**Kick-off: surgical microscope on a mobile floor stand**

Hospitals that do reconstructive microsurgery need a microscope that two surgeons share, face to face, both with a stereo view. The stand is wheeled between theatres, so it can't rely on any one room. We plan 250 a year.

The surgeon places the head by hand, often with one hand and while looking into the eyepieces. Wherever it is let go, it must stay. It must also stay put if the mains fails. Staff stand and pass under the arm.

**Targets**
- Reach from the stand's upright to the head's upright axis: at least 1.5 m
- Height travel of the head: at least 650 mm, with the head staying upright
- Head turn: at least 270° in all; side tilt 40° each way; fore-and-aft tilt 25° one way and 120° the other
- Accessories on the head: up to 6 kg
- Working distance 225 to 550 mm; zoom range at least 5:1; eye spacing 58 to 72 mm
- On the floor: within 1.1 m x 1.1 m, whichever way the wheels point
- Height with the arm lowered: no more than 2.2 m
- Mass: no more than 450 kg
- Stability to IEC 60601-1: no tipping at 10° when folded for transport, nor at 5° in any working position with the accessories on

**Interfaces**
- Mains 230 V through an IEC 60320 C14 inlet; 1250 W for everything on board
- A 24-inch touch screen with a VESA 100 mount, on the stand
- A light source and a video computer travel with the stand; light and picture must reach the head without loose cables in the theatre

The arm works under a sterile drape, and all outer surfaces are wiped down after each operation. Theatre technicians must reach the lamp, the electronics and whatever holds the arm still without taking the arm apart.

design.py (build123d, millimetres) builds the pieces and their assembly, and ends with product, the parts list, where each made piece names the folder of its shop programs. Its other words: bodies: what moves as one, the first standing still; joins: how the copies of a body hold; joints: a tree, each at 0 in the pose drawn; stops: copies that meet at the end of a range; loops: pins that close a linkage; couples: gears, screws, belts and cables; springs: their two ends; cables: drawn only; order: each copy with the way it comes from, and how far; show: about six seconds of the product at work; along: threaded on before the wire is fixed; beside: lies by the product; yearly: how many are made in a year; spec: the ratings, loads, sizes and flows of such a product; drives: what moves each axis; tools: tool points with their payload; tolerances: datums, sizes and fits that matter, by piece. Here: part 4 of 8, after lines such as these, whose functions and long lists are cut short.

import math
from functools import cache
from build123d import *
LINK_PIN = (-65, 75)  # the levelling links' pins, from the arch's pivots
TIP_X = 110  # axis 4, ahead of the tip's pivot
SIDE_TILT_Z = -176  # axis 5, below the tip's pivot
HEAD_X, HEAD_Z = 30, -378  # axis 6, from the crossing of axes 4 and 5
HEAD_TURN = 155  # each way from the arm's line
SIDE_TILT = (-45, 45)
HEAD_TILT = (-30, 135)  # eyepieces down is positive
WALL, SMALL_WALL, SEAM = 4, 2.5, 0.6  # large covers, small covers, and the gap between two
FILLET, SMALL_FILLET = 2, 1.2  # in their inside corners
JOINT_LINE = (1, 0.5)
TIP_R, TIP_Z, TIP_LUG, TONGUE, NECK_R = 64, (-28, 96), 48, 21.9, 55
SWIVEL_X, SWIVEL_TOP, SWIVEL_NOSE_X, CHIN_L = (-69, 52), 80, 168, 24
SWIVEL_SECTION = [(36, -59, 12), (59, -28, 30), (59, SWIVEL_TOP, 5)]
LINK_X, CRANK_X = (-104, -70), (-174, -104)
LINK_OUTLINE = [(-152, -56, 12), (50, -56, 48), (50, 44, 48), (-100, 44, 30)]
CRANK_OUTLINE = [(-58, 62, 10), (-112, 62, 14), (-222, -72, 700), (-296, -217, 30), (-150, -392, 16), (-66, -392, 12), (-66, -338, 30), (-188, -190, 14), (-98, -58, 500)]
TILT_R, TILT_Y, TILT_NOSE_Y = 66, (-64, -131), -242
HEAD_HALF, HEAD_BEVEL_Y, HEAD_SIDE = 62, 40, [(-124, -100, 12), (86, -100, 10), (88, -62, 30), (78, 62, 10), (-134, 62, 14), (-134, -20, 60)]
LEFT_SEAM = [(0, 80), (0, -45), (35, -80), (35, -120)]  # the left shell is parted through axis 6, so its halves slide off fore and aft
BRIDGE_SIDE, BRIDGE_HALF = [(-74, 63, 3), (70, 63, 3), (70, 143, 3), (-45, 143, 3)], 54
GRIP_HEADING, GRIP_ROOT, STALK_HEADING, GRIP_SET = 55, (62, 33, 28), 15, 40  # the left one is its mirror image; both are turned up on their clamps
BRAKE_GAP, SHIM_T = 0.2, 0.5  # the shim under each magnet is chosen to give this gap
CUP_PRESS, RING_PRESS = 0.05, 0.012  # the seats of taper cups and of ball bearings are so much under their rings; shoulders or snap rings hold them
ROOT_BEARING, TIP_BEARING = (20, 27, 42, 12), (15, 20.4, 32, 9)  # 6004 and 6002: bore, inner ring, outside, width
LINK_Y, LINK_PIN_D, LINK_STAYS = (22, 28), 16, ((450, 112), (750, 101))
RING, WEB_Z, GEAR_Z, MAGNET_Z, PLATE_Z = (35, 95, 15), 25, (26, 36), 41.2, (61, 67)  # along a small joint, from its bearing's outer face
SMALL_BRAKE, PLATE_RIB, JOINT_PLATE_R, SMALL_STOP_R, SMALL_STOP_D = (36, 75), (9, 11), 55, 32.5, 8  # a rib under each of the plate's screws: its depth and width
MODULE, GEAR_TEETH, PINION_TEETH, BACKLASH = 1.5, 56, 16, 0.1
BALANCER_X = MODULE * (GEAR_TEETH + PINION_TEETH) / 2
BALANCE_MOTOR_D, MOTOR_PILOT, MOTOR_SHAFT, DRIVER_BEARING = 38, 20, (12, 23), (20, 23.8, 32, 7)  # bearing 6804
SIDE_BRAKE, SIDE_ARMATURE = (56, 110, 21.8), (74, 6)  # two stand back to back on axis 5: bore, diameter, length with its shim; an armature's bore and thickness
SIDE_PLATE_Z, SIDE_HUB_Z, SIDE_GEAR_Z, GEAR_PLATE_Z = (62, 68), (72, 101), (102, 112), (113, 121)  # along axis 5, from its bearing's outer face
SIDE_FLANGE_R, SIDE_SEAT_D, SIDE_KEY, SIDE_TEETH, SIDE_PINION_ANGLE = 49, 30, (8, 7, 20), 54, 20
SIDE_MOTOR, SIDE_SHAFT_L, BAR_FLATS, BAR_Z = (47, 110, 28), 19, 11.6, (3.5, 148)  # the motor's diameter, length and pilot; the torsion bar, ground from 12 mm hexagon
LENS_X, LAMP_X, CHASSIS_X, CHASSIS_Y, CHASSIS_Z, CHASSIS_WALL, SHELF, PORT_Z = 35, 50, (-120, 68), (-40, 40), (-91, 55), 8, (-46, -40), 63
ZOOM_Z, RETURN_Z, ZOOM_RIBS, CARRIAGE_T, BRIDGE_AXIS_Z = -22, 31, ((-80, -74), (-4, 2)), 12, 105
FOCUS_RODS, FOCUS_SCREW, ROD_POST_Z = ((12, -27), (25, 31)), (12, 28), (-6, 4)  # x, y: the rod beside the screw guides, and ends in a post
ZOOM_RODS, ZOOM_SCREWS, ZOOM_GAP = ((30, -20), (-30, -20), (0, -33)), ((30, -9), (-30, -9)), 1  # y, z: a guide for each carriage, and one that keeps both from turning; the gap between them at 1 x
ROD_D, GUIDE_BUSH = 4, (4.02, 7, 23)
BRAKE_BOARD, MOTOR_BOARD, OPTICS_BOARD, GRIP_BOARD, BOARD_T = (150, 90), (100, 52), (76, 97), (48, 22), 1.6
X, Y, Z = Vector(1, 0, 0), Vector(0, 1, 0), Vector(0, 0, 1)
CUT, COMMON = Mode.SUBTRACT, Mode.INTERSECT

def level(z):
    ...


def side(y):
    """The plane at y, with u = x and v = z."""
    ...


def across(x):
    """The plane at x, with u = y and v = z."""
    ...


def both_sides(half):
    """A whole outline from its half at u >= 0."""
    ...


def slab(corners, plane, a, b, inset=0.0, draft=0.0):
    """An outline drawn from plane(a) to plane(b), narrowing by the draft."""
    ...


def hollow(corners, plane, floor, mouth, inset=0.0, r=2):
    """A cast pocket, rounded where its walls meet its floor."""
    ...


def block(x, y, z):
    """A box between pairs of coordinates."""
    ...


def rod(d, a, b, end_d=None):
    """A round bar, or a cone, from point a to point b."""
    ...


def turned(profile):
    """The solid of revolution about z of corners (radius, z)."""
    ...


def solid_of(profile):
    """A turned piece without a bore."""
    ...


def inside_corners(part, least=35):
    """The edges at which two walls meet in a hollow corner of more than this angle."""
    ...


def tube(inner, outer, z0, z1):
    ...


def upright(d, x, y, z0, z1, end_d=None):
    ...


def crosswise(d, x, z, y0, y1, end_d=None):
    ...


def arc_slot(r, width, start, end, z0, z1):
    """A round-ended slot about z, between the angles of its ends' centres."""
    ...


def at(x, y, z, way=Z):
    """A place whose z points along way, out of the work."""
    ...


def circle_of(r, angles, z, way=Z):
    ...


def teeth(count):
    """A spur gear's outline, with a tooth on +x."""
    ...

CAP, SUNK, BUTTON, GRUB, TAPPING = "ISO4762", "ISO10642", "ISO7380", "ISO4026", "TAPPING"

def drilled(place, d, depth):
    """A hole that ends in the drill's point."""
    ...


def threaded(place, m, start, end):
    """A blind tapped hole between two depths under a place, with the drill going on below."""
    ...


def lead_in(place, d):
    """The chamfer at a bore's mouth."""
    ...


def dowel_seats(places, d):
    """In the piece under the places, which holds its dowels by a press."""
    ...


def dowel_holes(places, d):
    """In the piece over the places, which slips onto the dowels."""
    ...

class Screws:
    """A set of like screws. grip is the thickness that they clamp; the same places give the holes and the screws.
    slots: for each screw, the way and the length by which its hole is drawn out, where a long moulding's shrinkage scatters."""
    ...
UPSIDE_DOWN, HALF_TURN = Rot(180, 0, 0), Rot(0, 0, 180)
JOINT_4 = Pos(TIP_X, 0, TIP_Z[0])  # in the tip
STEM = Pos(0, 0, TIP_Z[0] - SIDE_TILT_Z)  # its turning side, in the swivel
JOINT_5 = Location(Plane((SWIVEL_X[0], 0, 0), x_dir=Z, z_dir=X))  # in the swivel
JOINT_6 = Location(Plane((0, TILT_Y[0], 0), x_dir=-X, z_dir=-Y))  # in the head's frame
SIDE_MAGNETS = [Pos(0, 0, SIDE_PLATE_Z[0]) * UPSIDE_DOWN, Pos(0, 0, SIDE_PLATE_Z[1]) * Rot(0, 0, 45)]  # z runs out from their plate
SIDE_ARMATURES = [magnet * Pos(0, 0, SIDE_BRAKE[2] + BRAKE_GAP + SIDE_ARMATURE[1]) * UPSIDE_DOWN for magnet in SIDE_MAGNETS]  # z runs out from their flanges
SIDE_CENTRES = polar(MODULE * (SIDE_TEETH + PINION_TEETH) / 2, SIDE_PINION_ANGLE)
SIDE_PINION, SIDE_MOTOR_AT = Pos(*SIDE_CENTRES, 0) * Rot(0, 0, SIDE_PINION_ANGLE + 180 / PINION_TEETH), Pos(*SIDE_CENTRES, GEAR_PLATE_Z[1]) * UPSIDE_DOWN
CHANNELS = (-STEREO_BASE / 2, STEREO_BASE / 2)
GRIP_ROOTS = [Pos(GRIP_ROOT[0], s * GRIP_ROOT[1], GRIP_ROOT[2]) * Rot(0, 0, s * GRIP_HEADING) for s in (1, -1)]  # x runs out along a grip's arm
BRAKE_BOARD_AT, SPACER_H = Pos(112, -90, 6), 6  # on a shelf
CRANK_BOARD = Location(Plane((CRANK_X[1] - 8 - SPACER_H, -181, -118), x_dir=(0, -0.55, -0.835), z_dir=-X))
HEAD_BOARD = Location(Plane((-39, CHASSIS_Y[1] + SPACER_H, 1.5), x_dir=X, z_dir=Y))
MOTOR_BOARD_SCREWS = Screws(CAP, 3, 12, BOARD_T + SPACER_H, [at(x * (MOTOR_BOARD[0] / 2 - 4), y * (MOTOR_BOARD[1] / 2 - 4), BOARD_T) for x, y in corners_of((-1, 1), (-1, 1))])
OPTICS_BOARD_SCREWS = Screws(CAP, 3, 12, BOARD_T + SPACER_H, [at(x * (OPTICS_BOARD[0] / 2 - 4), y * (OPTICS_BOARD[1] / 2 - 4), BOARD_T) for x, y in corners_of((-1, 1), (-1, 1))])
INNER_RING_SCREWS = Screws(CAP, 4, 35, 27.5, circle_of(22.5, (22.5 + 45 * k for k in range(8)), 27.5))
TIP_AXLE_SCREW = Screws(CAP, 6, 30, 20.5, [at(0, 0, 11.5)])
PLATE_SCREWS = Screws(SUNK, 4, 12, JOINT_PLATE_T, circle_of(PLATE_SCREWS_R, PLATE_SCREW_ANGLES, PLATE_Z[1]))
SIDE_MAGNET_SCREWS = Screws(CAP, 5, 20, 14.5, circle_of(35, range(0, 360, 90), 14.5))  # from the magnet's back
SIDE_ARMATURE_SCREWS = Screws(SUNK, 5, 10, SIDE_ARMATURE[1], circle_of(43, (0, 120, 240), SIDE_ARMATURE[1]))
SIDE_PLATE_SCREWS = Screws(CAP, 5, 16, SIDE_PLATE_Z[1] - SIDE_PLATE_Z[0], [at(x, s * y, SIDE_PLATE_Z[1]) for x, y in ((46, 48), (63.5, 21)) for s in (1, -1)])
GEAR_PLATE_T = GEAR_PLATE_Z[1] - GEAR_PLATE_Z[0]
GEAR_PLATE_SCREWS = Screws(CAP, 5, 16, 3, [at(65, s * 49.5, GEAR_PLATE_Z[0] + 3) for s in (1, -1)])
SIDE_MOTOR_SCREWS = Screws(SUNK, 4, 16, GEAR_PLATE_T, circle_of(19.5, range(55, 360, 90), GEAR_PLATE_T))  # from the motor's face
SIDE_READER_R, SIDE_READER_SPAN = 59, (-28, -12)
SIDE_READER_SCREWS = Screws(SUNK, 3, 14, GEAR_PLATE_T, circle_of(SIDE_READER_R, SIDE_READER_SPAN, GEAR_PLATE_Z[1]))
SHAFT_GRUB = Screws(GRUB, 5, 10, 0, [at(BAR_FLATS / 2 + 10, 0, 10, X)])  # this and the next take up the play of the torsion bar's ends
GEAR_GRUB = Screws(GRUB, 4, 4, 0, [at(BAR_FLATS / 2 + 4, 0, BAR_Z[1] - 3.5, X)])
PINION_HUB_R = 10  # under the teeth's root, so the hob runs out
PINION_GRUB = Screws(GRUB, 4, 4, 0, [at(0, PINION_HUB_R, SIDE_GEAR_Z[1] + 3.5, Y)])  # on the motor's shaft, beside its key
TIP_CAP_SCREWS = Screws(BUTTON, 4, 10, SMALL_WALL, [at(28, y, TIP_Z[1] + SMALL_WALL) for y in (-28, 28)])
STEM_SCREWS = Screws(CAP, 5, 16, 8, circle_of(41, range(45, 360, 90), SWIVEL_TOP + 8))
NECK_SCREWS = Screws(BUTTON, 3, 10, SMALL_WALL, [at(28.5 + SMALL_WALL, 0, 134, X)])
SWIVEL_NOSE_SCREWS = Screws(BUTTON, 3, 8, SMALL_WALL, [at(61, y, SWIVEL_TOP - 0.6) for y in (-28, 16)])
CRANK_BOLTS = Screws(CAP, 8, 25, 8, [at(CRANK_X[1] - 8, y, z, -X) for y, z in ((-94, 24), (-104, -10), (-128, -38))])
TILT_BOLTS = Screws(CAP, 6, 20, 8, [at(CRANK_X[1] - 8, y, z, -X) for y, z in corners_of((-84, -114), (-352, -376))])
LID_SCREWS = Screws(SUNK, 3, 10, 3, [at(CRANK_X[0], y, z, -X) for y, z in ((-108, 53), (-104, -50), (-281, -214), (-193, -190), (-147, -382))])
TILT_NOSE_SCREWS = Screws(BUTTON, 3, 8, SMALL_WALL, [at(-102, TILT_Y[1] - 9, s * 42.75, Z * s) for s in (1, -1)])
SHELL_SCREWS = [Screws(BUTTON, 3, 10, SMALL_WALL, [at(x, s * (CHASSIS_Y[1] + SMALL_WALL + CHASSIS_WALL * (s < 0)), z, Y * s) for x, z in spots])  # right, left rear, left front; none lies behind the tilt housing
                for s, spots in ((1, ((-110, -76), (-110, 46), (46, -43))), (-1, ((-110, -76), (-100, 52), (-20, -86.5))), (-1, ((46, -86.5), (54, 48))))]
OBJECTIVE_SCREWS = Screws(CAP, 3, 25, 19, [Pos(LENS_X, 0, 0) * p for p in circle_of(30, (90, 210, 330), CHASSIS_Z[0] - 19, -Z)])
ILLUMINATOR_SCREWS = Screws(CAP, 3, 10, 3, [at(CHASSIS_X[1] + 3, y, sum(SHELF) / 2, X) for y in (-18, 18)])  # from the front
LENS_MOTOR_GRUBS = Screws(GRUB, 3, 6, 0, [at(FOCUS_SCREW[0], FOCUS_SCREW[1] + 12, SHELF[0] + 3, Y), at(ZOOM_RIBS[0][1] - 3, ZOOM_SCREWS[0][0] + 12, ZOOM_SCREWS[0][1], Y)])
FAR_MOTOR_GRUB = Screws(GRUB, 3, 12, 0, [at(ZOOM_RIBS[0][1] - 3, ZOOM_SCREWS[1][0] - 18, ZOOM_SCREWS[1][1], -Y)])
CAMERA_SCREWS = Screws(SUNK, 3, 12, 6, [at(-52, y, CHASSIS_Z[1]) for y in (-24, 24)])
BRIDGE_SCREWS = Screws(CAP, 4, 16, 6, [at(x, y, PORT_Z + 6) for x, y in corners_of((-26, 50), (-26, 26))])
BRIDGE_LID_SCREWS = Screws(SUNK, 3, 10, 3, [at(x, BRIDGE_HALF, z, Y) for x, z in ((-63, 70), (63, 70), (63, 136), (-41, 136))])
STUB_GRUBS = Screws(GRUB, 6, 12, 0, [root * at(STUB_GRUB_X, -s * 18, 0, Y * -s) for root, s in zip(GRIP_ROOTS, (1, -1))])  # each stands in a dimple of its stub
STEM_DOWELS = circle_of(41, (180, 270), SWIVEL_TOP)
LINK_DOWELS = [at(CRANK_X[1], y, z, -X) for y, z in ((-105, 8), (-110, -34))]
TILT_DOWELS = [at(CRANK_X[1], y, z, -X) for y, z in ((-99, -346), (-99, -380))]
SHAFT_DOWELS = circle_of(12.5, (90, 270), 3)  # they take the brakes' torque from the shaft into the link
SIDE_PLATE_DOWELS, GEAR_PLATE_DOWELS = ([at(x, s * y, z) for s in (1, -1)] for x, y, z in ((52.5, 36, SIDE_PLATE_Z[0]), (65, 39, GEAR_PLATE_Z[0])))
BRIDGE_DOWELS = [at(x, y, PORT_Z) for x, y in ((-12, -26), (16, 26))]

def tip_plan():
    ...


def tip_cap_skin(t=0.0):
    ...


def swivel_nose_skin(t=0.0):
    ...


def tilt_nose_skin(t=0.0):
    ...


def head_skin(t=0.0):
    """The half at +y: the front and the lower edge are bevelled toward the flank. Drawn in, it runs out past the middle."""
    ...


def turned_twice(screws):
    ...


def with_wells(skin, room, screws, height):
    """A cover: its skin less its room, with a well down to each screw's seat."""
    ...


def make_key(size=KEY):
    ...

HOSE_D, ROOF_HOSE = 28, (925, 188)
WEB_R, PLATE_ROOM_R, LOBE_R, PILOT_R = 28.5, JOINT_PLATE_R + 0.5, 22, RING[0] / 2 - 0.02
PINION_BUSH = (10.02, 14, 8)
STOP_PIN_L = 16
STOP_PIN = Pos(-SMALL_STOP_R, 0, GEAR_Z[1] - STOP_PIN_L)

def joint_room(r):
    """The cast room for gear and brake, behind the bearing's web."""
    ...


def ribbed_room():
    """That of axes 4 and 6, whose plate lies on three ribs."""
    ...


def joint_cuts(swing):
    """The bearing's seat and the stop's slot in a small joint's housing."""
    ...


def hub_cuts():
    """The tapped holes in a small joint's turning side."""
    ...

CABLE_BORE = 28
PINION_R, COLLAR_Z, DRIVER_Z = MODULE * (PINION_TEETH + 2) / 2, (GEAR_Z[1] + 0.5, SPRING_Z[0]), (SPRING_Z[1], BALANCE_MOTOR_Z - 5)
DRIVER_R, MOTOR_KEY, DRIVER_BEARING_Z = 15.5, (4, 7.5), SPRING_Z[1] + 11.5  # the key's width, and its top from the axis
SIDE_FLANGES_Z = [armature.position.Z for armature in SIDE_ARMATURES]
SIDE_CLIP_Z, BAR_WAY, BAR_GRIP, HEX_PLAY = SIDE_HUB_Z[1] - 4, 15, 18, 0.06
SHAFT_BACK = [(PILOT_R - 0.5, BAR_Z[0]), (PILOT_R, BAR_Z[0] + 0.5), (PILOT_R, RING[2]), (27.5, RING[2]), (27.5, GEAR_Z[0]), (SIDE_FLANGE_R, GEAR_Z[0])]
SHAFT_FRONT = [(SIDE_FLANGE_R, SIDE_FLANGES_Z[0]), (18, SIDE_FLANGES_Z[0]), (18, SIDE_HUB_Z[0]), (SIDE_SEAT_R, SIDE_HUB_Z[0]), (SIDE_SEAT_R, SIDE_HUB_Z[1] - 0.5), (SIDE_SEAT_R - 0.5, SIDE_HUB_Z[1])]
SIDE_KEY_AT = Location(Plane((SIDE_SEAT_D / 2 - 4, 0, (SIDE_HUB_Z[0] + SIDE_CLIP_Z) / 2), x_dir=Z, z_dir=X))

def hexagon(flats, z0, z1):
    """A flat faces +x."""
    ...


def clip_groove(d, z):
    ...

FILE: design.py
def make_side_shaft():
    """It carries both armatures, so the brakes hold the head past gears and torsion bar."""
    with BuildPart() as shaft:
        add(solid_of(SHAFT_BACK + SHAFT_FRONT))
        add([hexagon(BAR_FLATS + HEX_PLAY, 0, BAR_Z[0] + BAR_GRIP + 1), upright(BAR_WAY, 0, 0, BAR_Z[0] + BAR_GRIP, SIDE_HUB_Z[1])], mode=CUT)
        add([clip_groove(SIDE_SEAT_D, SIDE_CLIP_Z), SIDE_KEY_AT * make_key(SIDE_KEY), STOP_PIN * upright(SMALL_STOP_D - 0.02, 0, 0, 5, STOP_PIN_L + 1)], mode=CUT)
        add(INNER_RING_SCREWS.holes(SIDE_FLANGES_Z[0] - INNER_RING_SCREWS.grip) + SIDE_ARMATURE_SCREWS.seen_from(SIDE_ARMATURES[0]).taps(SIDE_FLANGES_Z[0] - GEAR_Z[0]), mode=CUT)
        add([*dowel_holes(SHAFT_DOWELS, 6), SHAFT_GRUB.places[0] * upright(SHAFT_GRUB.m, 0, 0, 2, -SHAFT_GRUB.length - 1)], mode=CUT)  # M5
    return shaft.part


SIDE_HUB_OUTSIDE = [(21, SIDE_HUB_Z[0]), (21, SIDE_FLANGES_Z[1] - 4), (25, SIDE_FLANGES_Z[1] - 4), (25, SIDE_FLANGES_Z[1]), (SIDE_FLANGE_R, SIDE_FLANGES_Z[1]), (SIDE_FLANGE_R, SIDE_HUB_Z[1])]
SIDE_HUB_INSIDE = [(SIDE_SEAT_D / 2 + 0.5, SIDE_HUB_Z[0]), (SIDE_SEAT_D / 2, SIDE_HUB_Z[0] + 0.5), (SIDE_SEAT_D / 2, SIDE_CLIP_Z), (21, SIDE_CLIP_Z), (21, SIDE_HUB_Z[1])]
SIDE_KEYWAY = SIDE_SEAT_D / 2 + 3.3


def make_side_hub():
    with BuildPart() as hub:
        add(turned(SIDE_HUB_OUTSIDE + SIDE_HUB_INSIDE[::-1]))
        add(block((0, SIDE_KEYWAY), (-SIDE_KEY[0] / 2, SIDE_KEY[0] / 2), SIDE_HUB_Z), mode=CUT)
        add(SIDE_ARMATURE_SCREWS.seen_from(SIDE_ARMATURES[1]).taps(SIDE_HUB_Z[1] - SIDE_FLANGES_Z[1]), mode=CUT)
    return hub.part


def make_side_magnet():
    bore, d, length = SIDE_BRAKE
    with BuildPart() as magnet:
        add(tube(bore, d, SHIM_T, length))
        add([tube(88, 94, length - 1, length), *SIDE_MAGNET_SCREWS.holes(length - SIDE_MAGNET_SCREWS.grip)], mode=CUT)
    return magnet.part


def make_side_shim():
    with BuildPart() as shim:
        add(tube(SIDE_BRAKE[0], 90, 0, SHIM_T))
        add(SIDE_MAGNET_SCREWS.holes(), mode=CUT)
    return shim.part


def make_side_armature():
    with BuildPart() as armature:  # with its leaf spring
        add(tube(SIDE_ARMATURE[0], SIDE_BRAKE[1], 0, SIDE_ARMATURE[1]))
        add(SIDE_ARMATURE_SCREWS.holes(), mode=CUT)
    return armature.part


SIDE_PLATE_HALF = [(57, 12, 3), (71, 12, 2), (71, 31, 2), (58, 31, 2), (58, 55, 3), (-47, 55, 50)]  # notched for the cables and the housing's ribs
SIDE_PLATE_TAPS = [SIDE_MAGNET_SCREWS.seen_from(magnet) for magnet in SIDE_MAGNETS]


def mirrored(half):
    """A whole outline from its half at v >= 0."""
    return half + [(u, -v, r) for u, v, r in reversed(half)]


def make_side_plate():
    with BuildPart() as plate:
        add(slab(mirrored(SIDE_PLATE_HALF), level, *SIDE_PLATE_Z))
        add([upright(SIDE_BRAKE[0], 0, 0, *SIDE_PLATE_Z), *SIDE_PLATE_SCREWS.holes(), *dowel_holes(SIDE_PLATE_DOWELS, 6)], mode=CUT)
        add([hole for screws in SIDE_PLATE_TAPS for hole in screws.taps(SIDE_PLATE_SCREWS.grip)], mode=CUT)
    return plate.part


GEAR_PLATE_HALF, GEAR_BOSS_D, GEAR_LIP_D = [(71, 55.5, 4), (55, 55.5, 6), (-28, 22, 24)], 52, 36
GEAR_BEARINGS_Z = [GEAR_PLATE_Z[0] + 2 + k * ROOT_BEARING[3] for k in range(3)]  # the faces of two 6004


def make_gear_plate():
    """It carries gear and motor, so their teeth mesh in one piece and their push stays off the brakes' shaft."""
    z, top = GEAR_PLATE_Z[0], GEAR_BEARINGS_Z[2]
    with BuildPart() as plate:
        add([slab(mirrored(GEAR_PLATE_HALF), level, *GEAR_PLATE_Z), upright(GEAR_BOSS_D, 0, 0, z, top)])
        add([upright(ROOT_BEARING[2] - RING_PRESS, 0, 0, GEAR_BEARINGS_Z[0], top), upright(GEAR_LIP_D, 0, 0, z, top), lead_in(at(0, 0, top), ROOT_BEARING[2] - RING_PRESS)], mode=CUT)
        add([upright(SIDE_MOTOR[2] + 0.04, *SIDE_CENTRES, *GEAR_PLATE_Z), *SIDE_MOTOR_SCREWS.seen_from(SIDE_MOTOR_AT).holes(), *SIDE_READER_SCREWS.holes()], mode=CUT)
        add(GEAR_PLATE_SCREWS.holes(GEAR_PLATE_T - GEAR_PLATE_SCREWS.grip) + dowel_holes(GEAR_PLATE_DOWELS, 6), mode=CUT)
    return plate.part


SIDE_GEAR_R, JOURNAL_R = MODULE * (SIDE_TEETH + 2) / 2, ROOT_BEARING[0] / 2 + 0.005
SIDE_GEAR_PROFILE = [(SIDE_GEAR_R, SIDE_GEAR_Z[0]), (SIDE_GEAR_R, SIDE_GEAR_Z[1]), (12.5, SIDE_GEAR_Z[1]), (12.5, GEAR_BEARINGS_Z[0]), (JOURNAL_R, GEAR_BEARINGS_Z[0]), (JOURNAL_R, BAR_Z[1] - 0.5),
                     (JOURNAL_R - 0.5, BAR_Z[1])]
GEAR_WINDOWS, GEAR_WINDOW_D = circle_of(24, range(0, 360, 60), SIDE_GEAR_Z[1]), 16


def make_side_gear():
    """Its teeth and the pinion's are case hardened."""
    with BuildPart() as gear:
        add(solid_of(SIDE_GEAR_PROFILE))
        add(tube(60, 90, *SIDE_GEAR_Z), mode=CUT)
        extrude(level(SIDE_GEAR_Z[0]) * teeth(SIDE_TEETH), amount=SIDE_GEAR_Z[1] - SIDE_GEAR_Z[0], dir=Z)
        add([hexagon(BAR_FLATS + HEX_PLAY, BAR_Z[1] - BAR_GRIP - 1, BAR_Z[1]), upright(BAR_WAY, 0, 0, SIDE_GEAR_Z[0], BAR_Z[1] - BAR_GRIP), clip_groove(ROOT_BEARING[0], GEAR_BEARINGS_Z[2])], mode=CUT)
        add([place * upright(GEAR_WINDOW_D, 0, 0, 0, SIDE_GEAR_Z[0] - SIDE_GEAR_Z[1]) for place in GEAR_WINDOWS], mode=CUT)
        add(GEAR_GRUB.places[0] * upright(GEAR_GRUB.m, 0, 0, 1, -GEAR_GRUB.length - 1), mode=CUT)  # M4
    return gear.part


SIDE_PINION_PROFILE = [(PINION_R, SIDE_GEAR_Z[0]), (PINION_R, SIDE_GEAR_Z[1]), (PINION_HUB_R, SIDE_GEAR_Z[1]), (PINION_HUB_R, GEAR_PLATE_Z[1] - 2.5)]


def make_side_pinion():
    with BuildPart() as pinion:
        add(solid_of(SIDE_PINION_PROFILE))
        add(tube(19, 40, *SIDE_GEAR_Z), mode=CUT)
        extrude(level(SIDE_GEAR_Z[0]) * teeth(PINION_TEETH), amount=SIDE_GEAR_Z[1] - SIDE_GEAR_Z[0], dir=Z)
        bore = (SIDE_GEAR_Z[0], GEAR_PLATE_Z[1])
        add([upright(MOTOR_SHAFT[0], 0, 0, *bore), block((0, MOTOR_KEY[1] + 0.3), (-MOTOR_KEY[0] / 2, MOTOR_KEY[0] / 2), bore)], mode=CUT)
        add(PINION_GRUB.places[0] * upright(PINION_GRUB.m, 0, 0, 1, -PINION_GRUB.length - 1), mode=CUT)  # M4
    return pinion.part


def make_torsion_bar():
    """Drawn hexagon bar, hardened and ground. It is the spring between gear and shaft."""
    with BuildPart() as bar:
        add(hexagon(BAR_FLATS, *BAR_Z))
    return bar.part


SIDE_RING = (2 * SIDE_FLANGE_R + 0.05, 2 * SIDE_READER_R - 14, SIDE_HUB_Z[1] - SIDE_FLANGES_Z[1] - 0.5)  # cemented on the hub's rim


def make_side_reader():
    """It stands on the gear plate, 1 mm off the ring."""
    with BuildPart() as reader:
        add(arc_slot(SIDE_READER_R, 12, *SIDE_READER_SPAN, SIDE_FLANGES_Z[1] + 1, GEAR_PLATE_Z[0]))
        add([place * upright(3, 0, 0, -GEAR_PLATE_T, -GEAR_PLATE_T - 7) for place in SIDE_READER_SCREWS.places], mode=CUT)
    return reader.part


# ---------------------------------------------------------------- tip
TIP_BEARING_FACES = [Location(Plane((0, s * TIP_LUG, 0), x_dir=X, z_dir=Y * s)) for s in (1, -1)]
DRAPE_KNOB = at(TIP_X + TIP_R, 0, 62, X)


def tip_rooms():
    """What opens upward: the lug's pocket, and the room over the brake plate"""
    ribs = [slab([(x - 5, y * 0.8, 4.9), (x + 5, y * 0.8, 4.9), (x + 5, y * 2), (x - 5, y * 2)], level, *TIP_Z) for x, y, _ in (place.position for place in TIP_CAP_SCREWS.places)]
    pockets = [hollow(mirrored([(-30, half, 8), (48, half, 4)]), level, floor, TIP_Z[1]).cut(*ribs) for half, floor in ((34, TIP_Z[0] + 8), (41, TIP_BEARING[2] / 2 + 7))]
    return [*pockets, JOINT_4 * upright(2 * PLATE_ROOM_R, 0, 0, PLATE_Z[0], TIP_Z[1] - TIP_Z[0]), JOINT_4 * ribbed_room()]


@cache
def tip_body():
    x, z = LINK_PIN
    with BuildPart() as tip:
        add(slab(tip_plan(), level, *TIP_Z))
        add([slab([(-34, 22), (-34, z + 19), (x - 16, z + 16, 15), (x - 16, z - 10, 15)], side, s * (TONGUE - 10), s * TONGUE) for s in (1, -1)])
        add(tip_rooms(), mode=CUT)
        add(block((TIP_X + TIP_R - JOINT_LINE[1], TIP_X + TIP_R), (-JOINT_LINE[0] / 2, JOINT_LINE[0] / 2), TIP_Z), mode=CUT)
    return tip.part


def make_tip_housing():
    with BuildPart() as tip:
        add(tip_body())
        add([JOINT_4 * cut for cut in joint_cuts((-HEAD_TURN, HEAD_TURN)) + PLATE_SCREWS.taps()], mode=CUT)
        add([cut for face in TIP_BEARING_FACES for cut in (face * upright(TIP_BEARING[2] - RING_PRESS, 0, 0, -TIP_BEARING[3], 0), lead_in(face, TIP_BEARING[2] - RING_PRESS))], mode=CUT)
        add([crosswise(25, 0, 0, -50, 50), crosswise(LINK_PIN_D, *LINK_PIN, -30, 30), DRAPE_KNOB * upright(6, 0, 0, 1, -10), *TIP_CAP_SCREWS.taps()], mode=CUT)
    return tip.part


TIP_AXLE_PROFILE = [(7, -8.5), (7.495, -8), (7.495, 0), (9.6, 0), (10.02, 1), (10.02, 17.5), (9.5, 18)]
SPACER_HALF, SPACER_D = TIP_LUG - TIP_BEARING[3], 20


def make_tip_axle():
    with BuildPart() as axle:
        add(solid_of(TIP_AXLE_PROFILE))
        add(TIP_AXLE_SCREW.holes(6.5), mode=CUT)
    return axle.part


def make_tip_spacer():
    """Between the bearings' inner rings. Both axles are screwed to it, so neither can walk out."""
    with BuildPart() as spacer:
        add(upright(SPACER_D, 0, 0, -SPACER_HALF, SPACER_HALF))
        add([threaded(at(0, 0, s * SPACER_HALF, Z * s), 6, 0, 12) for s in (1, -1)], mode=CUT)  # M6
    return spacer.part


def make_tip_cap():
    with BuildPart() as cap:
        add(with_wells(tip_cap_skin(), tip_cap_skin(SMALL_WALL), TIP_CAP_SCREWS, 20))
        add(upright(HOSE_D + 2, TIP_X, 0, TIP_Z[1], TIP_Z[1] + 20), mode=CUT)
    return cap.part


STEM_TOP = TIP_Z[0] - SIDE_TILT_Z
STEM_PROFILE = [(50, SWIVEL_TOP), (50, SWIVEL_TOP + 8), (28.5, SWIVEL_TOP + 8), (28.5, STEM_TOP), (PILOT_R, STEM_TOP), (PILOT_R, STEM_TOP + 2.5), (PILOT_R - 0.5, STEM_TOP + 3)]


def make_stem():
    with BuildPart() as stem:
        add(solid_of(STEM_PROFILE))
        add([upright(CABLE_BORE, 0, 0, 0, 200), *STEM_SCREWS.holes(), *dowel_holes(STEM_DOWELS, 6), *[STEM * cut for cut in hub_cuts()]], mode=CUT)
        add([hole for screws in turned_twice(NECK_SCREWS) for hole in screws.taps(16)], mode=CUT)
    return stem.part


def neck_skin(t=0.0):
    return upright(2 * (NECK_R - t), 0, 0, SWIVEL_TOP - t, STEM_TOP - 1 + t)


def neck_half():
    """The side of the seam that one cover takes; its ends have draft."""
    return slab([(SEAM / 2, SWIVEL_TOP), (60, SWIVEL_TOP + 0.6), (60, STEM_TOP - 1.6), (SEAM / 2, STEM_TOP - 1)], side, -60, 60)


def make_neck_cover():
    with BuildPart() as cover:
        add(with_wells(neck_skin(), neck_skin(SMALL_WALL), NECK_SCREWS, 30))
        add(neck_half(), mode=COMMON)
    return cover.part


# ---------------------------------------------------------------- suspension
SWIVEL_ROOF, SWIVEL_HOSE, SWIVEL_ROOM_HALF, SWIVEL_RIB = 71.5, (22, 38), 56, (59, 32)  # a rib runs along each upper corner, from this height and width
SIDE_PADS, SIDE_PAD_D = [Pos(place.position.X, place.position.Y, SIDE_PLATE_Z[0]) for place in SIDE_PLATE_SCREWS.places + SIDE_PLATE_DOWELS], 11  # they are faced together


def swivel_room():
    """All that opens to the front."""
    half, (low, inner) = SWIVEL_ROOM_HALF, SWIVEL_RIB
    with BuildPart() as room:
        add(hollow(both_sides([(34, -half, 9), (half, -27, 27), (half, SWIVEL_ROOF, 4)]), across, SWIVEL_X[0] + PLATE_Z[0], SWIVEL_X[1], r=0.5))
        add([JOINT_5 * slab([(low, s * inner, 2), (76, s * inner), (76, s * 58), (low, s * 58)], level, PLATE_Z[0] - 1, GEAR_PLATE_Z[0]) for s in (1, -1)], mode=CUT)
        add([JOINT_5 * pad * upright(SIDE_PAD_D, 0, 0, -2, 0) for pad in SIDE_PADS], mode=CUT)
        add(JOINT_5 * joint_room(half - 0.3))
        add(JOINT_5 * SIDE_MOTOR_AT * upright(SIDE_MOTOR[0] + 2, 0, 0, GEAR_PLATE_T, -20))
    return room.part


@cache
def swivel_body():
    with BuildPart() as housing:
        add(slab(both_sides(SWIVEL_SECTION), across, *SWIVEL_X))
        fillet(housing.faces().sort_by(Axis.X)[0].edges(), 3)
        add(slab([(SWIVEL_X[1] - 2, SWIVEL_ROOF), (68, SWIVEL_ROOF), (68, 76.7), (SWIVEL_X[1] - 2, 77.1)], side, -38, 26))  # tongue for the nose
        add(swivel_room(), mode=CUT)
    return housing.part


def make_swivel_housing():
    with BuildPart() as housing:
        add(swivel_body())
        add([JOINT_5 * cut for cut in joint_cuts(SIDE_TILT) + SIDE_PLATE_SCREWS.taps() + GEAR_PLATE_SCREWS.taps() + dowel_seats(SIDE_PLATE_DOWELS + GEAR_PLATE_DOWELS, 6)], mode=CUT)
        add([drilled(at(0, 0, SWIVEL_TOP), 25, SWIVEL_TOP - SWIVEL_ROOF + 0.5), crosswise(25, *SWIVEL_HOSE, 50, 60), *STEM_SCREWS.taps()[1:3], *STEM_SCREWS.taps(9)[::3], *SWIVEL_NOSE_SCREWS.taps(6)], mode=CUT)
        add(dowel_seats(STEM_DOWELS, 6), mode=CUT)
    return housing.part


def moulded_nose():
    with BuildPart() as nose:
        add(swivel_nose_skin())
        fillet([e for e in inside_corners(nose.part, 15) if e.length > 20 and (e @ 0.5).Z > 0], SMALL_FILLET)  # where the box leaves its flange
        chin = nose.part & block((0, SWIVEL_NOSE_X), (-35, 35), (-60, 0))
        add(chin.fillet(SMALL_FILLET, inside_corners(chin)))
        add(swivel_nose_skin(SMALL_WALL), mode=CUT)
        fillet([e for e in inside_corners(nose.part) if abs((e @ 0.5).X - (SWIVEL_X[1] + CHIN_L - SMALL_WALL)) < 0.01], SMALL_FILLET)  # inside the chin
    return nose.part


def make_swivel_nose():
    with BuildPart() as nose:
        add(moulded_nose())
        add(SWIVEL_NOSE_SCREWS.holes(), mode=CUT)
    return nose.part


HUB_BOSS = [(28.5, -20), (28.5, 0), (PILOT_R, 0), (PILOT_R, 3)]  # on a small joint's turning side


def hub_boss(length):
    return solid_of([(r, max(z, -length)) for r, z in HUB_BOSS])


@cache
def link_body():
    with BuildPart() as link:
        add(slab(LINK_OUTLINE, across, *LINK_X))
        add(JOINT_5 * hub_boss(2))
    return link.part


def make_swivel_link():
    with BuildPart() as link:
        add(link_body())
        add([JOINT_5 * cut for cut in hub_cuts() + dowel_seats(SHAFT_DOWELS, 6)] + CRANK_BOLTS.taps() + dowel_seats(LINK_DOWELS, 6), mode=CUT)
    return link.part


LID_T, CRANK_WALL, CRANK_FLOOR = 3, 4, 8
CRANK_HOSES = [Location(Plane((-143, -68.2, 31.3), z_dir=(0, 0.95, -0.316))), at(-143, CRANK_OUTLINE[5][0], -365, Y)]
SLEEVE_D, CRANK_SLEEVE = 8, at(-163, CRANK_OUTLINE[5][0], -365, Y)  # the camera's cable runs to the head in a sleeve of its own, inside the hose's loop
SLEEVE_WAY = (SLEEVE_D + 0.2, 11, CRANK_WALL + 0.4)  # its grommet's bore, the hole, and the wall
TILT_CABLE = (-100, -364)  # y, z: from the crank into the tilt housing


def crank_room():
    room = hollow(CRANK_OUTLINE, across, CRANK_X[1] - CRANK_FLOOR, CRANK_X[0], CRANK_WALL)
    return room.cut(*[place * upright(18, 0, 0, 0, -70) for place in LID_SCREWS.places])


def crank_lines():
    """The seam below the elbow, and the outline of the hatch between them."""
    width, depth = JOINT_LINE
    skin = slab(CRANK_OUTLINE, across, CRANK_X[0] - 1, CRANK_X[1] + 1, depth)
    hatch = [(-133, -268, 3), (-114, -268, 3), (-114, -240, 3), (-133, -240, 3)]
    return [(slab(hatch, side, -300, -245) - slab(hatch, side, -300, -245, width)) - skin, block((CRANK_X[0], CRANK_X[1] - 6), (-300, -240), (-274, -274 + width)) - skin]


@cache
def crank_body():
    with BuildPart() as crank:
        add(slab(CRANK_OUTLINE, across, CRANK_X[0] + LID_T, CRANK_X[1]))
        fillet(crank.faces().sort_by(Axis.X)[-1].edges(), 6)
        add([crank_room(), *crank_lines()], mode=CUT)
    return crank.part


def make_crank():
    with BuildPart() as crank:
        add(crank_body())
        add(CRANK_BOLTS.holes() + TILT_BOLTS.holes() + LID_SCREWS.taps() + MOTOR_BOARD_SCREWS.seen_from(CRANK_BOARD).taps(CRANK_FLOOR), mode=CUT)
        add([place * upright(25, 0, 0, -12, 6) for place in CRANK_HOSES] + [rod(12, (-120, *TILT_CABLE), (-100, *TILT_CABLE))] + dowel_holes(LINK_DOWELS + TILT_DOWELS, 6), mode=CUT)
        add([CRANK_SLEEVE * upright(SLEEVE_WAY[1], 0, 0, -6, 1), *[lead_in(place, 25) for place in CRANK_HOSES]], mode=CUT)
    return crank.part


def make_crank_lid():
    with BuildPart() as lid:
        add(slab(CRANK_OUTLINE, across, CRANK_X[0], CRANK_X[0] + LID_T))
        add(LID_SCREWS.holes(), mode=CUT)
    return lid.part


TILT_BACK = CRANK_X[1] - HEAD_X
TILT_HALF = [(TILT_R, TILT_R, TILT_R - 0.5), (-26, TILT_R, 62), (-68, 47, 30), (TILT_BACK, 47, 4)]
TILT_SIDE = TILT_HALF + [(u, -v, r) for u, v, r in reversed(TILT_HALF)]
FROM_CRANK, TILT_SWING = Pos(-HEAD_X, 0, -HEAD_Z), (-HEAD_TILT[1], -HEAD_TILT[0])


def tilt_room():
    """All that opens away from the head."""
    pocket = hollow([(TILT_BACK + 18, -31, 5), (-80, -31, 5), (-80, 31, 5), (TILT_BACK + 18, 31, 5)], side, TILT_Y[0] - 6, TILT_Y[1])
    seat = upright(2 * PLATE_ROOM_R, 0, 0, PLATE_Z[0], PLATE_Z[1] + 1)
    bay = hollow(mirrored([(30, 38, 4), (88, 34, 6)]), level, WEB_Z, PLATE_Z[1] + 1, r=1)  # round the balance drive, under the nose
    return [pocket, JOINT_6 * (ribbed_room() + bay + seat)]


@cache
def tilt_body():
    with BuildPart() as housing:
        add(slab(TILT_SIDE, side, *TILT_Y))
        fillet(housing.faces().sort_by(Axis.Y)[0].edges(), 3)
        add(tilt_room(), mode=CUT)
        add([slab([(TILT_Y[1] + 2, s * 33), (TILT_Y[1] - 15, s * 33), (TILT_Y[1] - 15, s * 39.8), (TILT_Y[1] + 2, s * 40.4)], across, -110, -94) for s in (1, -1)])  # lugs for the nose
    return housing.part


def make_tilt_housing():
    with BuildPart() as housing:
        add(tilt_body())
        add([JOINT_6 * cut for cut in joint_cuts(TILT_SWING) + PLATE_SCREWS.taps() + [upright(PINION_BUSH[1], BALANCER_X, 0, WEB_Z - PINION_BUSH[2], WEB_Z + 0.5)]], mode=CUT)
        add(TILT_BOLTS.seen_from(FROM_CRANK).taps(18) + TILT_NOSE_SCREWS.taps(8) + [FROM_CRANK * rod(12, (-110, *TILT_CABLE), (-80, *TILT_CABLE))], mode=CUT)
        add([FROM_CRANK * seat for seat in dowel_seats(TILT_DOWELS, 6)], mode=CUT)
    return housing.part


def make_tilt_nose():
    with BuildPart() as nose:
        add(tilt_nose_skin())
        add([tilt_nose_skin(SMALL_WALL), *TILT_NOSE_SCREWS.holes()], mode=CUT)
    return nose.part

# ---------------------------------------------------------------- head
FLOOR_Z, TOP_Z, LEFT_Y = CHASSIS_Z[0] + CHASSIS_WALL, CHASSIS_Z[1] - 6, CHASSIS_Y[0] - CHASSIS_WALL
CHASSIS_SIDE = [(-116, -81, 6), (-100, CHASSIS_Z[0] + 1, 0), (CHASSIS_X[1], CHASSIS_Z[0] + 1, 4), (CHASSIS_X[1], -12, 0), (61, CHASSIS_Z[1], 4), (CHASSIS_X[0], CHASSIS_Z[1], 6)]
PORT_PLAN = [(-34, -34, 6), (58, -34, 6), (58, 34, 6), (-34, 34, 6)]
GRIP_BLOCK = [(38, 15, 2), (73, 15, 2), (73, 40, 4), (63, TOP_Z + 2, 0), (47, TOP_Z + 2, 0), (47, 41, 0), (38, 32, 0)]  # it wraps both stubs all round
STUB_D, STUB_DEPTH, STUB_BORE = 16, 23, 5
BEAM_D, LENS_SEAT_D, LEDGE_T = 14, 16.1, 1.5  # a lens is centred in its seat under a collimator, and cemented against the ledge
RIB_SEATS = [at(x, y, z, X * s) for x, z, s in ((ZOOM_RIBS[1][1], ZOOM_Z, 1), (ZOOM_RIBS[0][0], ZOOM_Z, -1), (ZOOM_RIBS[0][0], RETURN_Z, -1)) for y in CHANNELS]  # of zoom and relay
BRIDGE_SEATS = [at(LENS_X, y, PORT_Z, -Z) for y in CHANNELS]  # of the relay, in the bridge's floor
RIB_SEAT_DEPTH = ZOOM_RIBS[0][1] - ZOOM_RIBS[0][0] - LEDGE_T
PRISM, PRISM_HALF = 20, 20.5  # both beams share each prism, so an error in its place turns both alike
PRISM_POSTS = [(at(x, -PRISM_HALF, z, Y), d) for x, z, d in ((LENS_X - 4, ZOOM_Z - 4, 12), (LENS_X - 4, RETURN_Z + 4, 12), (-91.5, 10, 16))]  # their ends are milled
GUIDE_AT, LAMP_D = (58, 33), 8  # x, y of the light guide's end
HOME_SWITCHES = [at(11.5, 0, SHELF[0], -Z), at(ZOOM_RIBS[1][0], 0, -9, -X), at(ZOOM_RIBS[0][1], 25, -30, X)]  # each sees its carriage at one end of its travel


@cache
def chassis_body():
    """A side plate from which floor, shelf, top, ribs and posts stand out."""
    y0, y1 = CHASSIS_Y
    front = CHASSIS_X[1]
    with BuildPart() as chassis:
        add(slab(CHASSIS_SIDE, side, LEFT_Y, y0))
        add(slab([(-114, -80, 0), (-100, CHASSIS_Z[0], 0), (front, CHASSIS_Z[0], 4), (front, FLOOR_Z, 0), (-100, FLOOR_Z, 0), (-108, -74, 0)], side, y0, y1))
        add([block((ZOOM_RIBS[0][0], front), CHASSIS_Y, SHELF), block((-112, front - 4), CHASSIS_Y, (TOP_Z, CHASSIS_Z[1]))])
        add([block(rib, CHASSIS_Y, (SHELF[0], TOP_Z)) for rib in ZOOM_RIBS])
        add([slab(GRIP_BLOCK, side, y0, y1), *[place * upright(d, 0, 0, 0, y0 + PRISM_HALF) for place, d in PRISM_POSTS]])
        add([place * upright(10, 0, 0, -SMALL_WALL, -SMALL_WALL - y1 + y0) for place in SHELL_SCREWS[0].places[:2]])
        add([place * upright(10, 0, 0, -BOARD_T - SPACER_H, -BOARD_T - SPACER_H - y1 + y0) for place in OPTICS_BOARD_SCREWS.seen_from(HEAD_BOARD).places])
        add([slab(PORT_PLAN, level, CHASSIS_Z[1], PORT_Z), JOINT_6 * hub_boss(LEFT_Y - TILT_Y[0])])
        add(block((FOCUS_RODS[1][0] - 4.5, FOCUS_RODS[1][0] + 4.5), (y0, FOCUS_RODS[1][1] + 5), ROD_POST_Z))
        add([block((u - 4.5, u + 4.5), (v - 4.5, y1), SHELF) for u, v in (GUIDE_AT, FOCUS_RODS[1])], mode=CUT)  # for the light guide, and for the focus carriage's bush
    return chassis.part


def chassis_holes():
    """(place, diameter, depth) of the plain and of the reamed holes: light paths, cable ways, guide rods, motors and grips."""
    bottom, back = CHASSIS_Z[0], ZOOM_RIBS[0][0]
    ribs = ZOOM_RIBS[1][1] - back
    light = [(at(LENS_X, y, SHELF[0], -Z), 16, 7) for y in CHANNELS] + [(at(LENS_X, y, PORT_Z), 16, 15) for y in CHANNELS] + [(at(LAMP_X, 0, SHELF[0], -Z), LAMP_D, 7)]
    light += [(at(back, y, RETURN_Z, -X), BEAM_D, ribs + 1) for y in CHANNELS] + [(place, 3.1, 7) for place in map(turned_round, HOME_SWITCHES)]
    light += [(at(GRIP_BLOCK[1][0], 0, 25.5, X), 25, 36)]  # both grips' leads come out into it
    rods = [(at(*spot, bottom, -Z), ROD_D, top - bottom + 1) for spot, top in zip(FOCUS_RODS, (SHELF[1], ROD_POST_Z[1]))] + [(at(back, y, z, -X), ROD_D, ribs + 1) for y, z in ZOOM_RODS]
    motors = [(at(*FOCUS_SCREW, bottom, -Z), 12, SHELF[1] - bottom + 1), *[(at(back, *screw, -X), 12, 7) for screw in ZOOM_SCREWS]]
    return light, rods + motors + [(root * at(20, 0, 0, X), STUB_D, STUB_DEPTH + 21) for root in GRIP_ROOTS]


def turned_round(place):
    """The same hole, entered from the other side of a rib or the shelf."""
    return place * Pos(0, 0, SHELF[0] - SHELF[1]) * UPSIDE_DOWN


APERTURE, STUB_TAP = 54, (7, 17.5)  # the grubs' holes start so far behind them, and are so deep
STUB_SPOT = (7, 3)  # a spot face squares the slope for each grub's drill: its diameter, and its depth under the grub's end
CHASSIS_TAPS = [*SHELL_SCREWS, ILLUMINATOR_SCREWS, BRIDGE_SCREWS, OPTICS_BOARD_SCREWS.seen_from(HEAD_BOARD), INNER_RING_SCREWS.seen_from(JOINT_6)]


def make_chassis():
    with BuildPart() as chassis:
        add(chassis_body())
        add([drilled(place, d, depth) for holes in chassis_holes() for place, d, depth in holes], mode=CUT)
        add([upright(APERTURE, LENS_X, 0, CHASSIS_Z[0], FLOOR_Z), lead_in(at(LENS_X, 0, CHASSIS_Z[0], -Z), APERTURE), *CAMERA_SCREWS.holes()], mode=CUT)
        add([seat * upright(d, 0, 0, 0, -depth) for seat in RIB_SEATS for d, depth in ((BEAM_D, 7), (LENS_SEAT_D, RIB_SEAT_DEPTH))] + dowel_seats(BRIDGE_DOWELS, 4), mode=CUT)
        add([place * upright(6, 0, 0, STUB_TAP[0], STUB_TAP[0] - STUB_TAP[1] - 2) for place in STUB_GRUBS.places], mode=CUT)  # M6
        add([place * upright(STUB_SPOT[0], 0, 0, -STUB_SPOT[1], STUB_TAP[0]) for place in STUB_GRUBS.places], mode=CUT)
        add([hole for screws in CHASSIS_TAPS for hole in screws.taps()] + OBJECTIVE_SCREWS.taps(CHASSIS_WALL) + LENS_MOTOR_GRUBS.taps(7) + FAR_MOTOR_GRUB.taps(13), mode=CUT)
    return chassis.part


HEAD_HOSE, HEAD_SLEEVE = (-130, -58), (-132, -33)  # x, z
OBJECTIVE_D, PLUG_D = 70, 10
KEY_HOLES = [at(80.4, s * 13.5, GRIP_ROOT[2], (1, s * 0.025, 0.08)) for s in (1, -1)]  # for the stubs' grubs: with the grips drawn off, the shells come off
HEAD_KNOBS = [at(24, HEAD_HALF, z, Y) for z in (-14, -66)]  # zoom and light


def shell_openings():
    """For objective, bridge, hose and sleeve: all on the parting."""
    port = slab([(u + math.copysign(1, u), v, 0) for u, v in ((-34, 50), (58, 50), (58, 70), (-34, 70))], side, -5, 35.5, inset=-2.4, draft=3.5)
    return [upright(OBJECTIVE_D + 1, LENS_X, 0, -110, -90), port, *[rod(d, (x - 10, 0, z), (x + 10, 0, z)) for d, (x, z) in ((25, HEAD_HOSE), (SLEEVE_D + 1, HEAD_SLEEVE))]]


def shell_screws(k):
    """Those of the right, the left rear or the left front shell, seen on the side at +y."""
    return Screws(BUTTON, 3, 10, SMALL_WALL, [at(p.position.X, abs(p.position.Y), p.position.Z, Y) for p in SHELL_SCREWS[k].places])


@cache
def head_room():
    """The inside of a shell, rounded where the bevel begins."""
    halves = [head_skin(SMALL_WALL) & block((0, far), (-50, 100), (-200, 200)) for far in (200, -200)]
    crease = lambda half: [e for e in half.edges() if abs((e @ 0.5).Y - (HEAD_BEVEL_Y - SMALL_WALL / 2)) < 0.01]
    with BuildPart() as room:
        add([half.fillet(SMALL_FILLET, crease(half)) for half in halves])
    return room.part


def shell_share(k):
    """What lies behind the left seam, or with k = 2 ahead of it; its edge has draft."""
    far = 200 if k == 2 else -200
    return slab([*LEFT_SEAM, (far, LEFT_SEAM[-1][1]), (far, LEFT_SEAM[0][1])], side, HEAD_HALF + 30, -30, inset=SEAM / 2 - 0.3, draft=0.55)


def moulded_shell(k):
    with BuildPart() as shell:
        add(with_wells(head_skin(), head_room(), shell_screws(k), 25))
        add([*shell_openings(), block((-200, 200), (-10, SEAM / 2), (-200, 200))], mode=CUT)
        if k:
            add(crosswise(59, 0, 0, 50, 70), mode=CUT)
            add(shell_share(k), mode=COMMON)
        else:
            add([place * upright(7, 0, 0, -4, 1) for place in HEAD_KNOBS], mode=CUT)
    return mirror(shell.part, Plane.XZ, mode=Mode.PRIVATE) if k else shell.part


def grip_shell_holes(left):
    return [GRIP_ROOTS[left] * rod(STUB_D + 2, (4, 0, 0), (26, 0, 0)), KEY_HOLES[left] * upright(PLUG_D, 0, 0, -4, 1)]


def head_shell(k, holes=()):
    with BuildPart() as shell:
        add(moulded_shell(k))
        if holes:
            add(holes, mode=CUT)
    return shell.part


def make_right_shell():
    return head_shell(0, grip_shell_holes(0))


def make_left_shell():
    return head_shell(1)


def make_left_front_shell():
    return head_shell(2, grip_shell_holes(1))


def make_head_window():
    """The dark pane behind the objective; it follows the shells' draft."""
    half, low = 24, HEAD_SIDE[0][1]
    with BuildPart() as pane:
        add(slab(both_sides([(0, low), (half, low + half / 40), (half, low + half / 40 - 1), (0, low - 1)]), across, -78, -4))
    return pane.part


OBJECTIVE_Z = (CHASSIS_Z[0] - 23, CHASSIS_Z[0])
SPIGOT_R, SPIGOT_TOP = APERTURE / 2 - 0.02, OBJECTIVE_Z[1] + 3
OBJECTIVE_OUTSIDE = [(OBJECTIVE_D / 2 - 1, OBJECTIVE_Z[0]), (OBJECTIVE_D / 2, OBJECTIVE_Z[0] + 1), (OBJECTIVE_D / 2, OBJECTIVE_Z[1]), (SPIGOT_R, OBJECTIVE_Z[1]), (SPIGOT_R, SPIGOT_TOP - 0.4), (SPIGOT_R - 0.4, SPIGOT_TOP)]
OBJECTIVE_INSIDE = [(23, OBJECTIVE_Z[0]), (23, OBJECTIVE_Z[0] + 4), (25.15, OBJECTIVE_Z[0] + 4), (25.15, SPIGOT_TOP - 0.4), (25.55, SPIGOT_TOP)]  # the lens goes in from above and lies on a lip, in elastic cement


def make_objective_ring():
    with BuildPart() as ring:
        add(turned(OBJECTIVE_OUTSIDE + OBJECTIVE_INSIDE[::-1]))
        add(OBJECTIVE_SCREWS.seen_from(Pos(-LENS_X, 0, 0)).holes(4.5), mode=CUT)
    return ring.part


# Focus: a fixed lens of -115 and a moving one of +125 stand 27.5 to 52.5 apart, for a working distance of 630 to 190.
# Zoom: between two fixed lenses of +70 move two of -37.5, each on its own screw; the light stays parallel from 0.4 x to 2.5 x.
# Relay: two more lenses of +70, 140 apart in air, turn the image upright and carry the zoom's pupil forward to the tubes, so the eyepieces' whole 18 mm field is lit.
def make_lens(d, edge, bulge=1):
    """Flat on z = 0, and domed above, or hollow with bulge = -1."""
    crown = edge + bulge * d / 20
    with BuildPart() as lens:
        with BuildSketch(Plane.XZ):
            with BuildLine():
                Polyline((0, crown), (0, 0), (d / 2 - 0.025, 0), (d / 2 - 0.025, edge))
                TangentArc((0, crown), (d / 2 - 0.025, edge), tangent=(1, 0))
            make_face()
        revolve(axis=Axis.Z)
    return lens.part


FOCUS_PLAN = [(5, -34, 6), (60, -22, 14), (60, 22, 14), (30, 38, 6), (5, 35, 6)]
ZOOM_PLAN = both_sides([(36, -38, 5), (36, -3, 5)])
FOCUS_LENS, ZOOM_LENS, ROD_SLOT = 40, 16, (6, ROD_D + 0.05)
BUSH_SEAT_D = GUIDE_BUSH[1] - 0.02
FOCUS_GUIDES, ZOOM_GUIDES = (FOCUS_RODS[1], FOCUS_RODS[0], 77), (ZOOM_RODS[0], ZOOM_RODS[2], 0)  # the bush, the slot, and the slot's angle
ZOOM_WAYS = [(ZOOM_SCREWS[1], ROD_SLOT[1]), (ZOOM_RODS[1], GUIDE_BUSH[1] + 1)]  # for the other carriage's screw and bush


def slot_face(spot, size, angle, z):
    with BuildSketch() as slot:
        SlotOverall(*size, rotation=angle)
    return Pos(*spot, z) * slot.face()


def carriage(plan, lenses, d, guides, screw, ways=()):
    """It lies from z = 0 up; each lens sits on a ledge. One long bush guides it, 11 to 13 beside its screw; the other rod runs in a slot."""
    bush, slot, angle = guides
    with BuildPart() as plate:
        add(slab(plan, level, 0, CARRIAGE_T))
        add([upright(size, *spot, z, CARRIAGE_T) for spot in lenses for size, z in ((d - 2, 0), (d, 2))], mode=CUT)
        add([upright(size, *spot, 0, CARRIAGE_T) for spot, size in ((bush, BUSH_SEAT_D), (screw, 3), *ways)], mode=CUT)  # M3 for the screw
        extrude(slot_face(slot, ROD_SLOT, angle, 0), amount=CARRIAGE_T, dir=Z, mode=CUT)
    return plate.part


def make_focus_carriage():
    return carriage(FOCUS_PLAN, [(LENS_X, 0)], FOCUS_LENS, FOCUS_GUIDES, FOCUS_SCREW)


def make_zoom_carriage():
    """The rear one is the same piece turned round."""
    return carriage(ZOOM_PLAN, [(y, ZOOM_Z) for y in CHANNELS], ZOOM_LENS, ZOOM_GUIDES, ZOOM_SCREWS[0], ZOOM_WAYS)


BUSH_OUTSIDE = [(GUIDE_BUSH[1] / 2, 0), (GUIDE_BUSH[1] / 2, GUIDE_BUSH[2] - 0.4), (GUIDE_BUSH[1] / 2 - 0.4, GUIDE_BUSH[2])]


def make_guide_bush():
    """It runs greased on its rod."""
    bore, _, length = GUIDE_BUSH
    with BuildPart() as bush:
        add(turned([(bore / 2, 0), *BUSH_OUTSIDE, (bore / 2, length)]))
    return bush.part


def make_lens_motor():
    with BuildPart() as motor:
        add(turned([(1.52, 0), (5.98, 0), (5.98, -22, 1), (0, -22), (0, -5), (1.52, -5)]))
    return motor.part


def make_lens_screw(length):
    with BuildPart() as screw:
        add(upright(3, 0, 0, -5, length))
    return screw.part


PRISM_PLACES = [Pos(LENS_X - PRISM / 2, 0, ZOOM_Z - PRISM / 2), Pos(LENS_X - PRISM / 2, 0, RETURN_Z + PRISM / 2) * UPSIDE_DOWN]


def make_prism():
    with BuildPart() as prism:
        add(slab([(0, 0), (PRISM, 0), (0, PRISM)], side, -PRISM_HALF, PRISM_HALF))
    return prism.part


def make_folding_prism():
    x = ZOOM_RIBS[0][0] - 1
    with BuildPart() as prism:
        add(slab([(x, ZOOM_Z - 11), (x, RETURN_Z + 11), (x - 22, RETURN_Z - 11), (x - 22, ZOOM_Z + 11)], side, -PRISM_HALF, PRISM_HALF))
    return prism.part


def make_camera():
    with BuildPart() as camera:  # with its own beam splitter
        add(slab([(-64, -32, 3), (-16, -32, 3), (-16, 32, 3), (-64, 32, 3)], level, RETURN_Z - 14, TOP_Z))
        add([rod(16, (-65, y, RETURN_Z), (-15, y, RETURN_Z)) for y in CHANNELS] + [place * upright(3, 0, 0, -6, -14) for place in CAMERA_SCREWS.places], mode=CUT)
    return camera.part


def make_illuminator():
    """It sends parallel light down through focus lens and objective, 15 beside the view: the spot stays in the field at every distance, 1 to 3 degrees off the line of sight."""
    x, z, front = (LENS_X + PRISM / 2 + 0.3, 66), (SHELF[1], -8), CHASSIS_X[1]
    with BuildPart() as lamp:
        add(slab([(x[0], z[0], 1), (x[1], z[0], 1), (x[1], z[1], 3), (x[0], z[1], 3)], side, CHASSIS_Y[0], CHASSIS_Y[1] - 1))
        add(slab([(x[1] - 1, z[0]), (front, z[0]), (front, SHELF[0] - 1), (front + 3, SHELF[0] - 1), (front + 3, z[0] + 6, 2), (x[1] - 1, z[0] + 6)], side, -24, 24))  # its foot
        add([upright(LAMP_D, LAMP_X, 0, z[0], z[0] + 2), upright(5.2, *GUIDE_AT, z[0], z[0] + 12), *ILLUMINATOR_SCREWS.holes()], mode=CUT)
    return lamp.part


# ---------------------------------------------------------------- stereo bridge and binocular tubes
BRIDGE_WALL, PORT_D, PORT_RING = 6, 44, (44, 64, 10)
SPLITTER_POST = (at(22, -PRISM_HALF, 110, Y), 26)
BRIDGE_KEY_HOLES, KEY_HOLE_D = [at(place.position.X, place.position.Y, BRIDGE_SIDE[2][1]) for place in BRIDGE_SCREWS.places], 8  # plugged against dust


def bridge_room():
    post, d = SPLITTER_POST
    bosses = [place * upright(11, 0, 0, 0, -110) for place in BRIDGE_LID_SCREWS.places]
    return hollow(BRIDGE_SIDE, side, BRIDGE_WALL - BRIDGE_HALF, BRIDGE_HALF, BRIDGE_WALL, 0.8).cut(post * upright(d, 0, 0, 0, -30), *bosses)
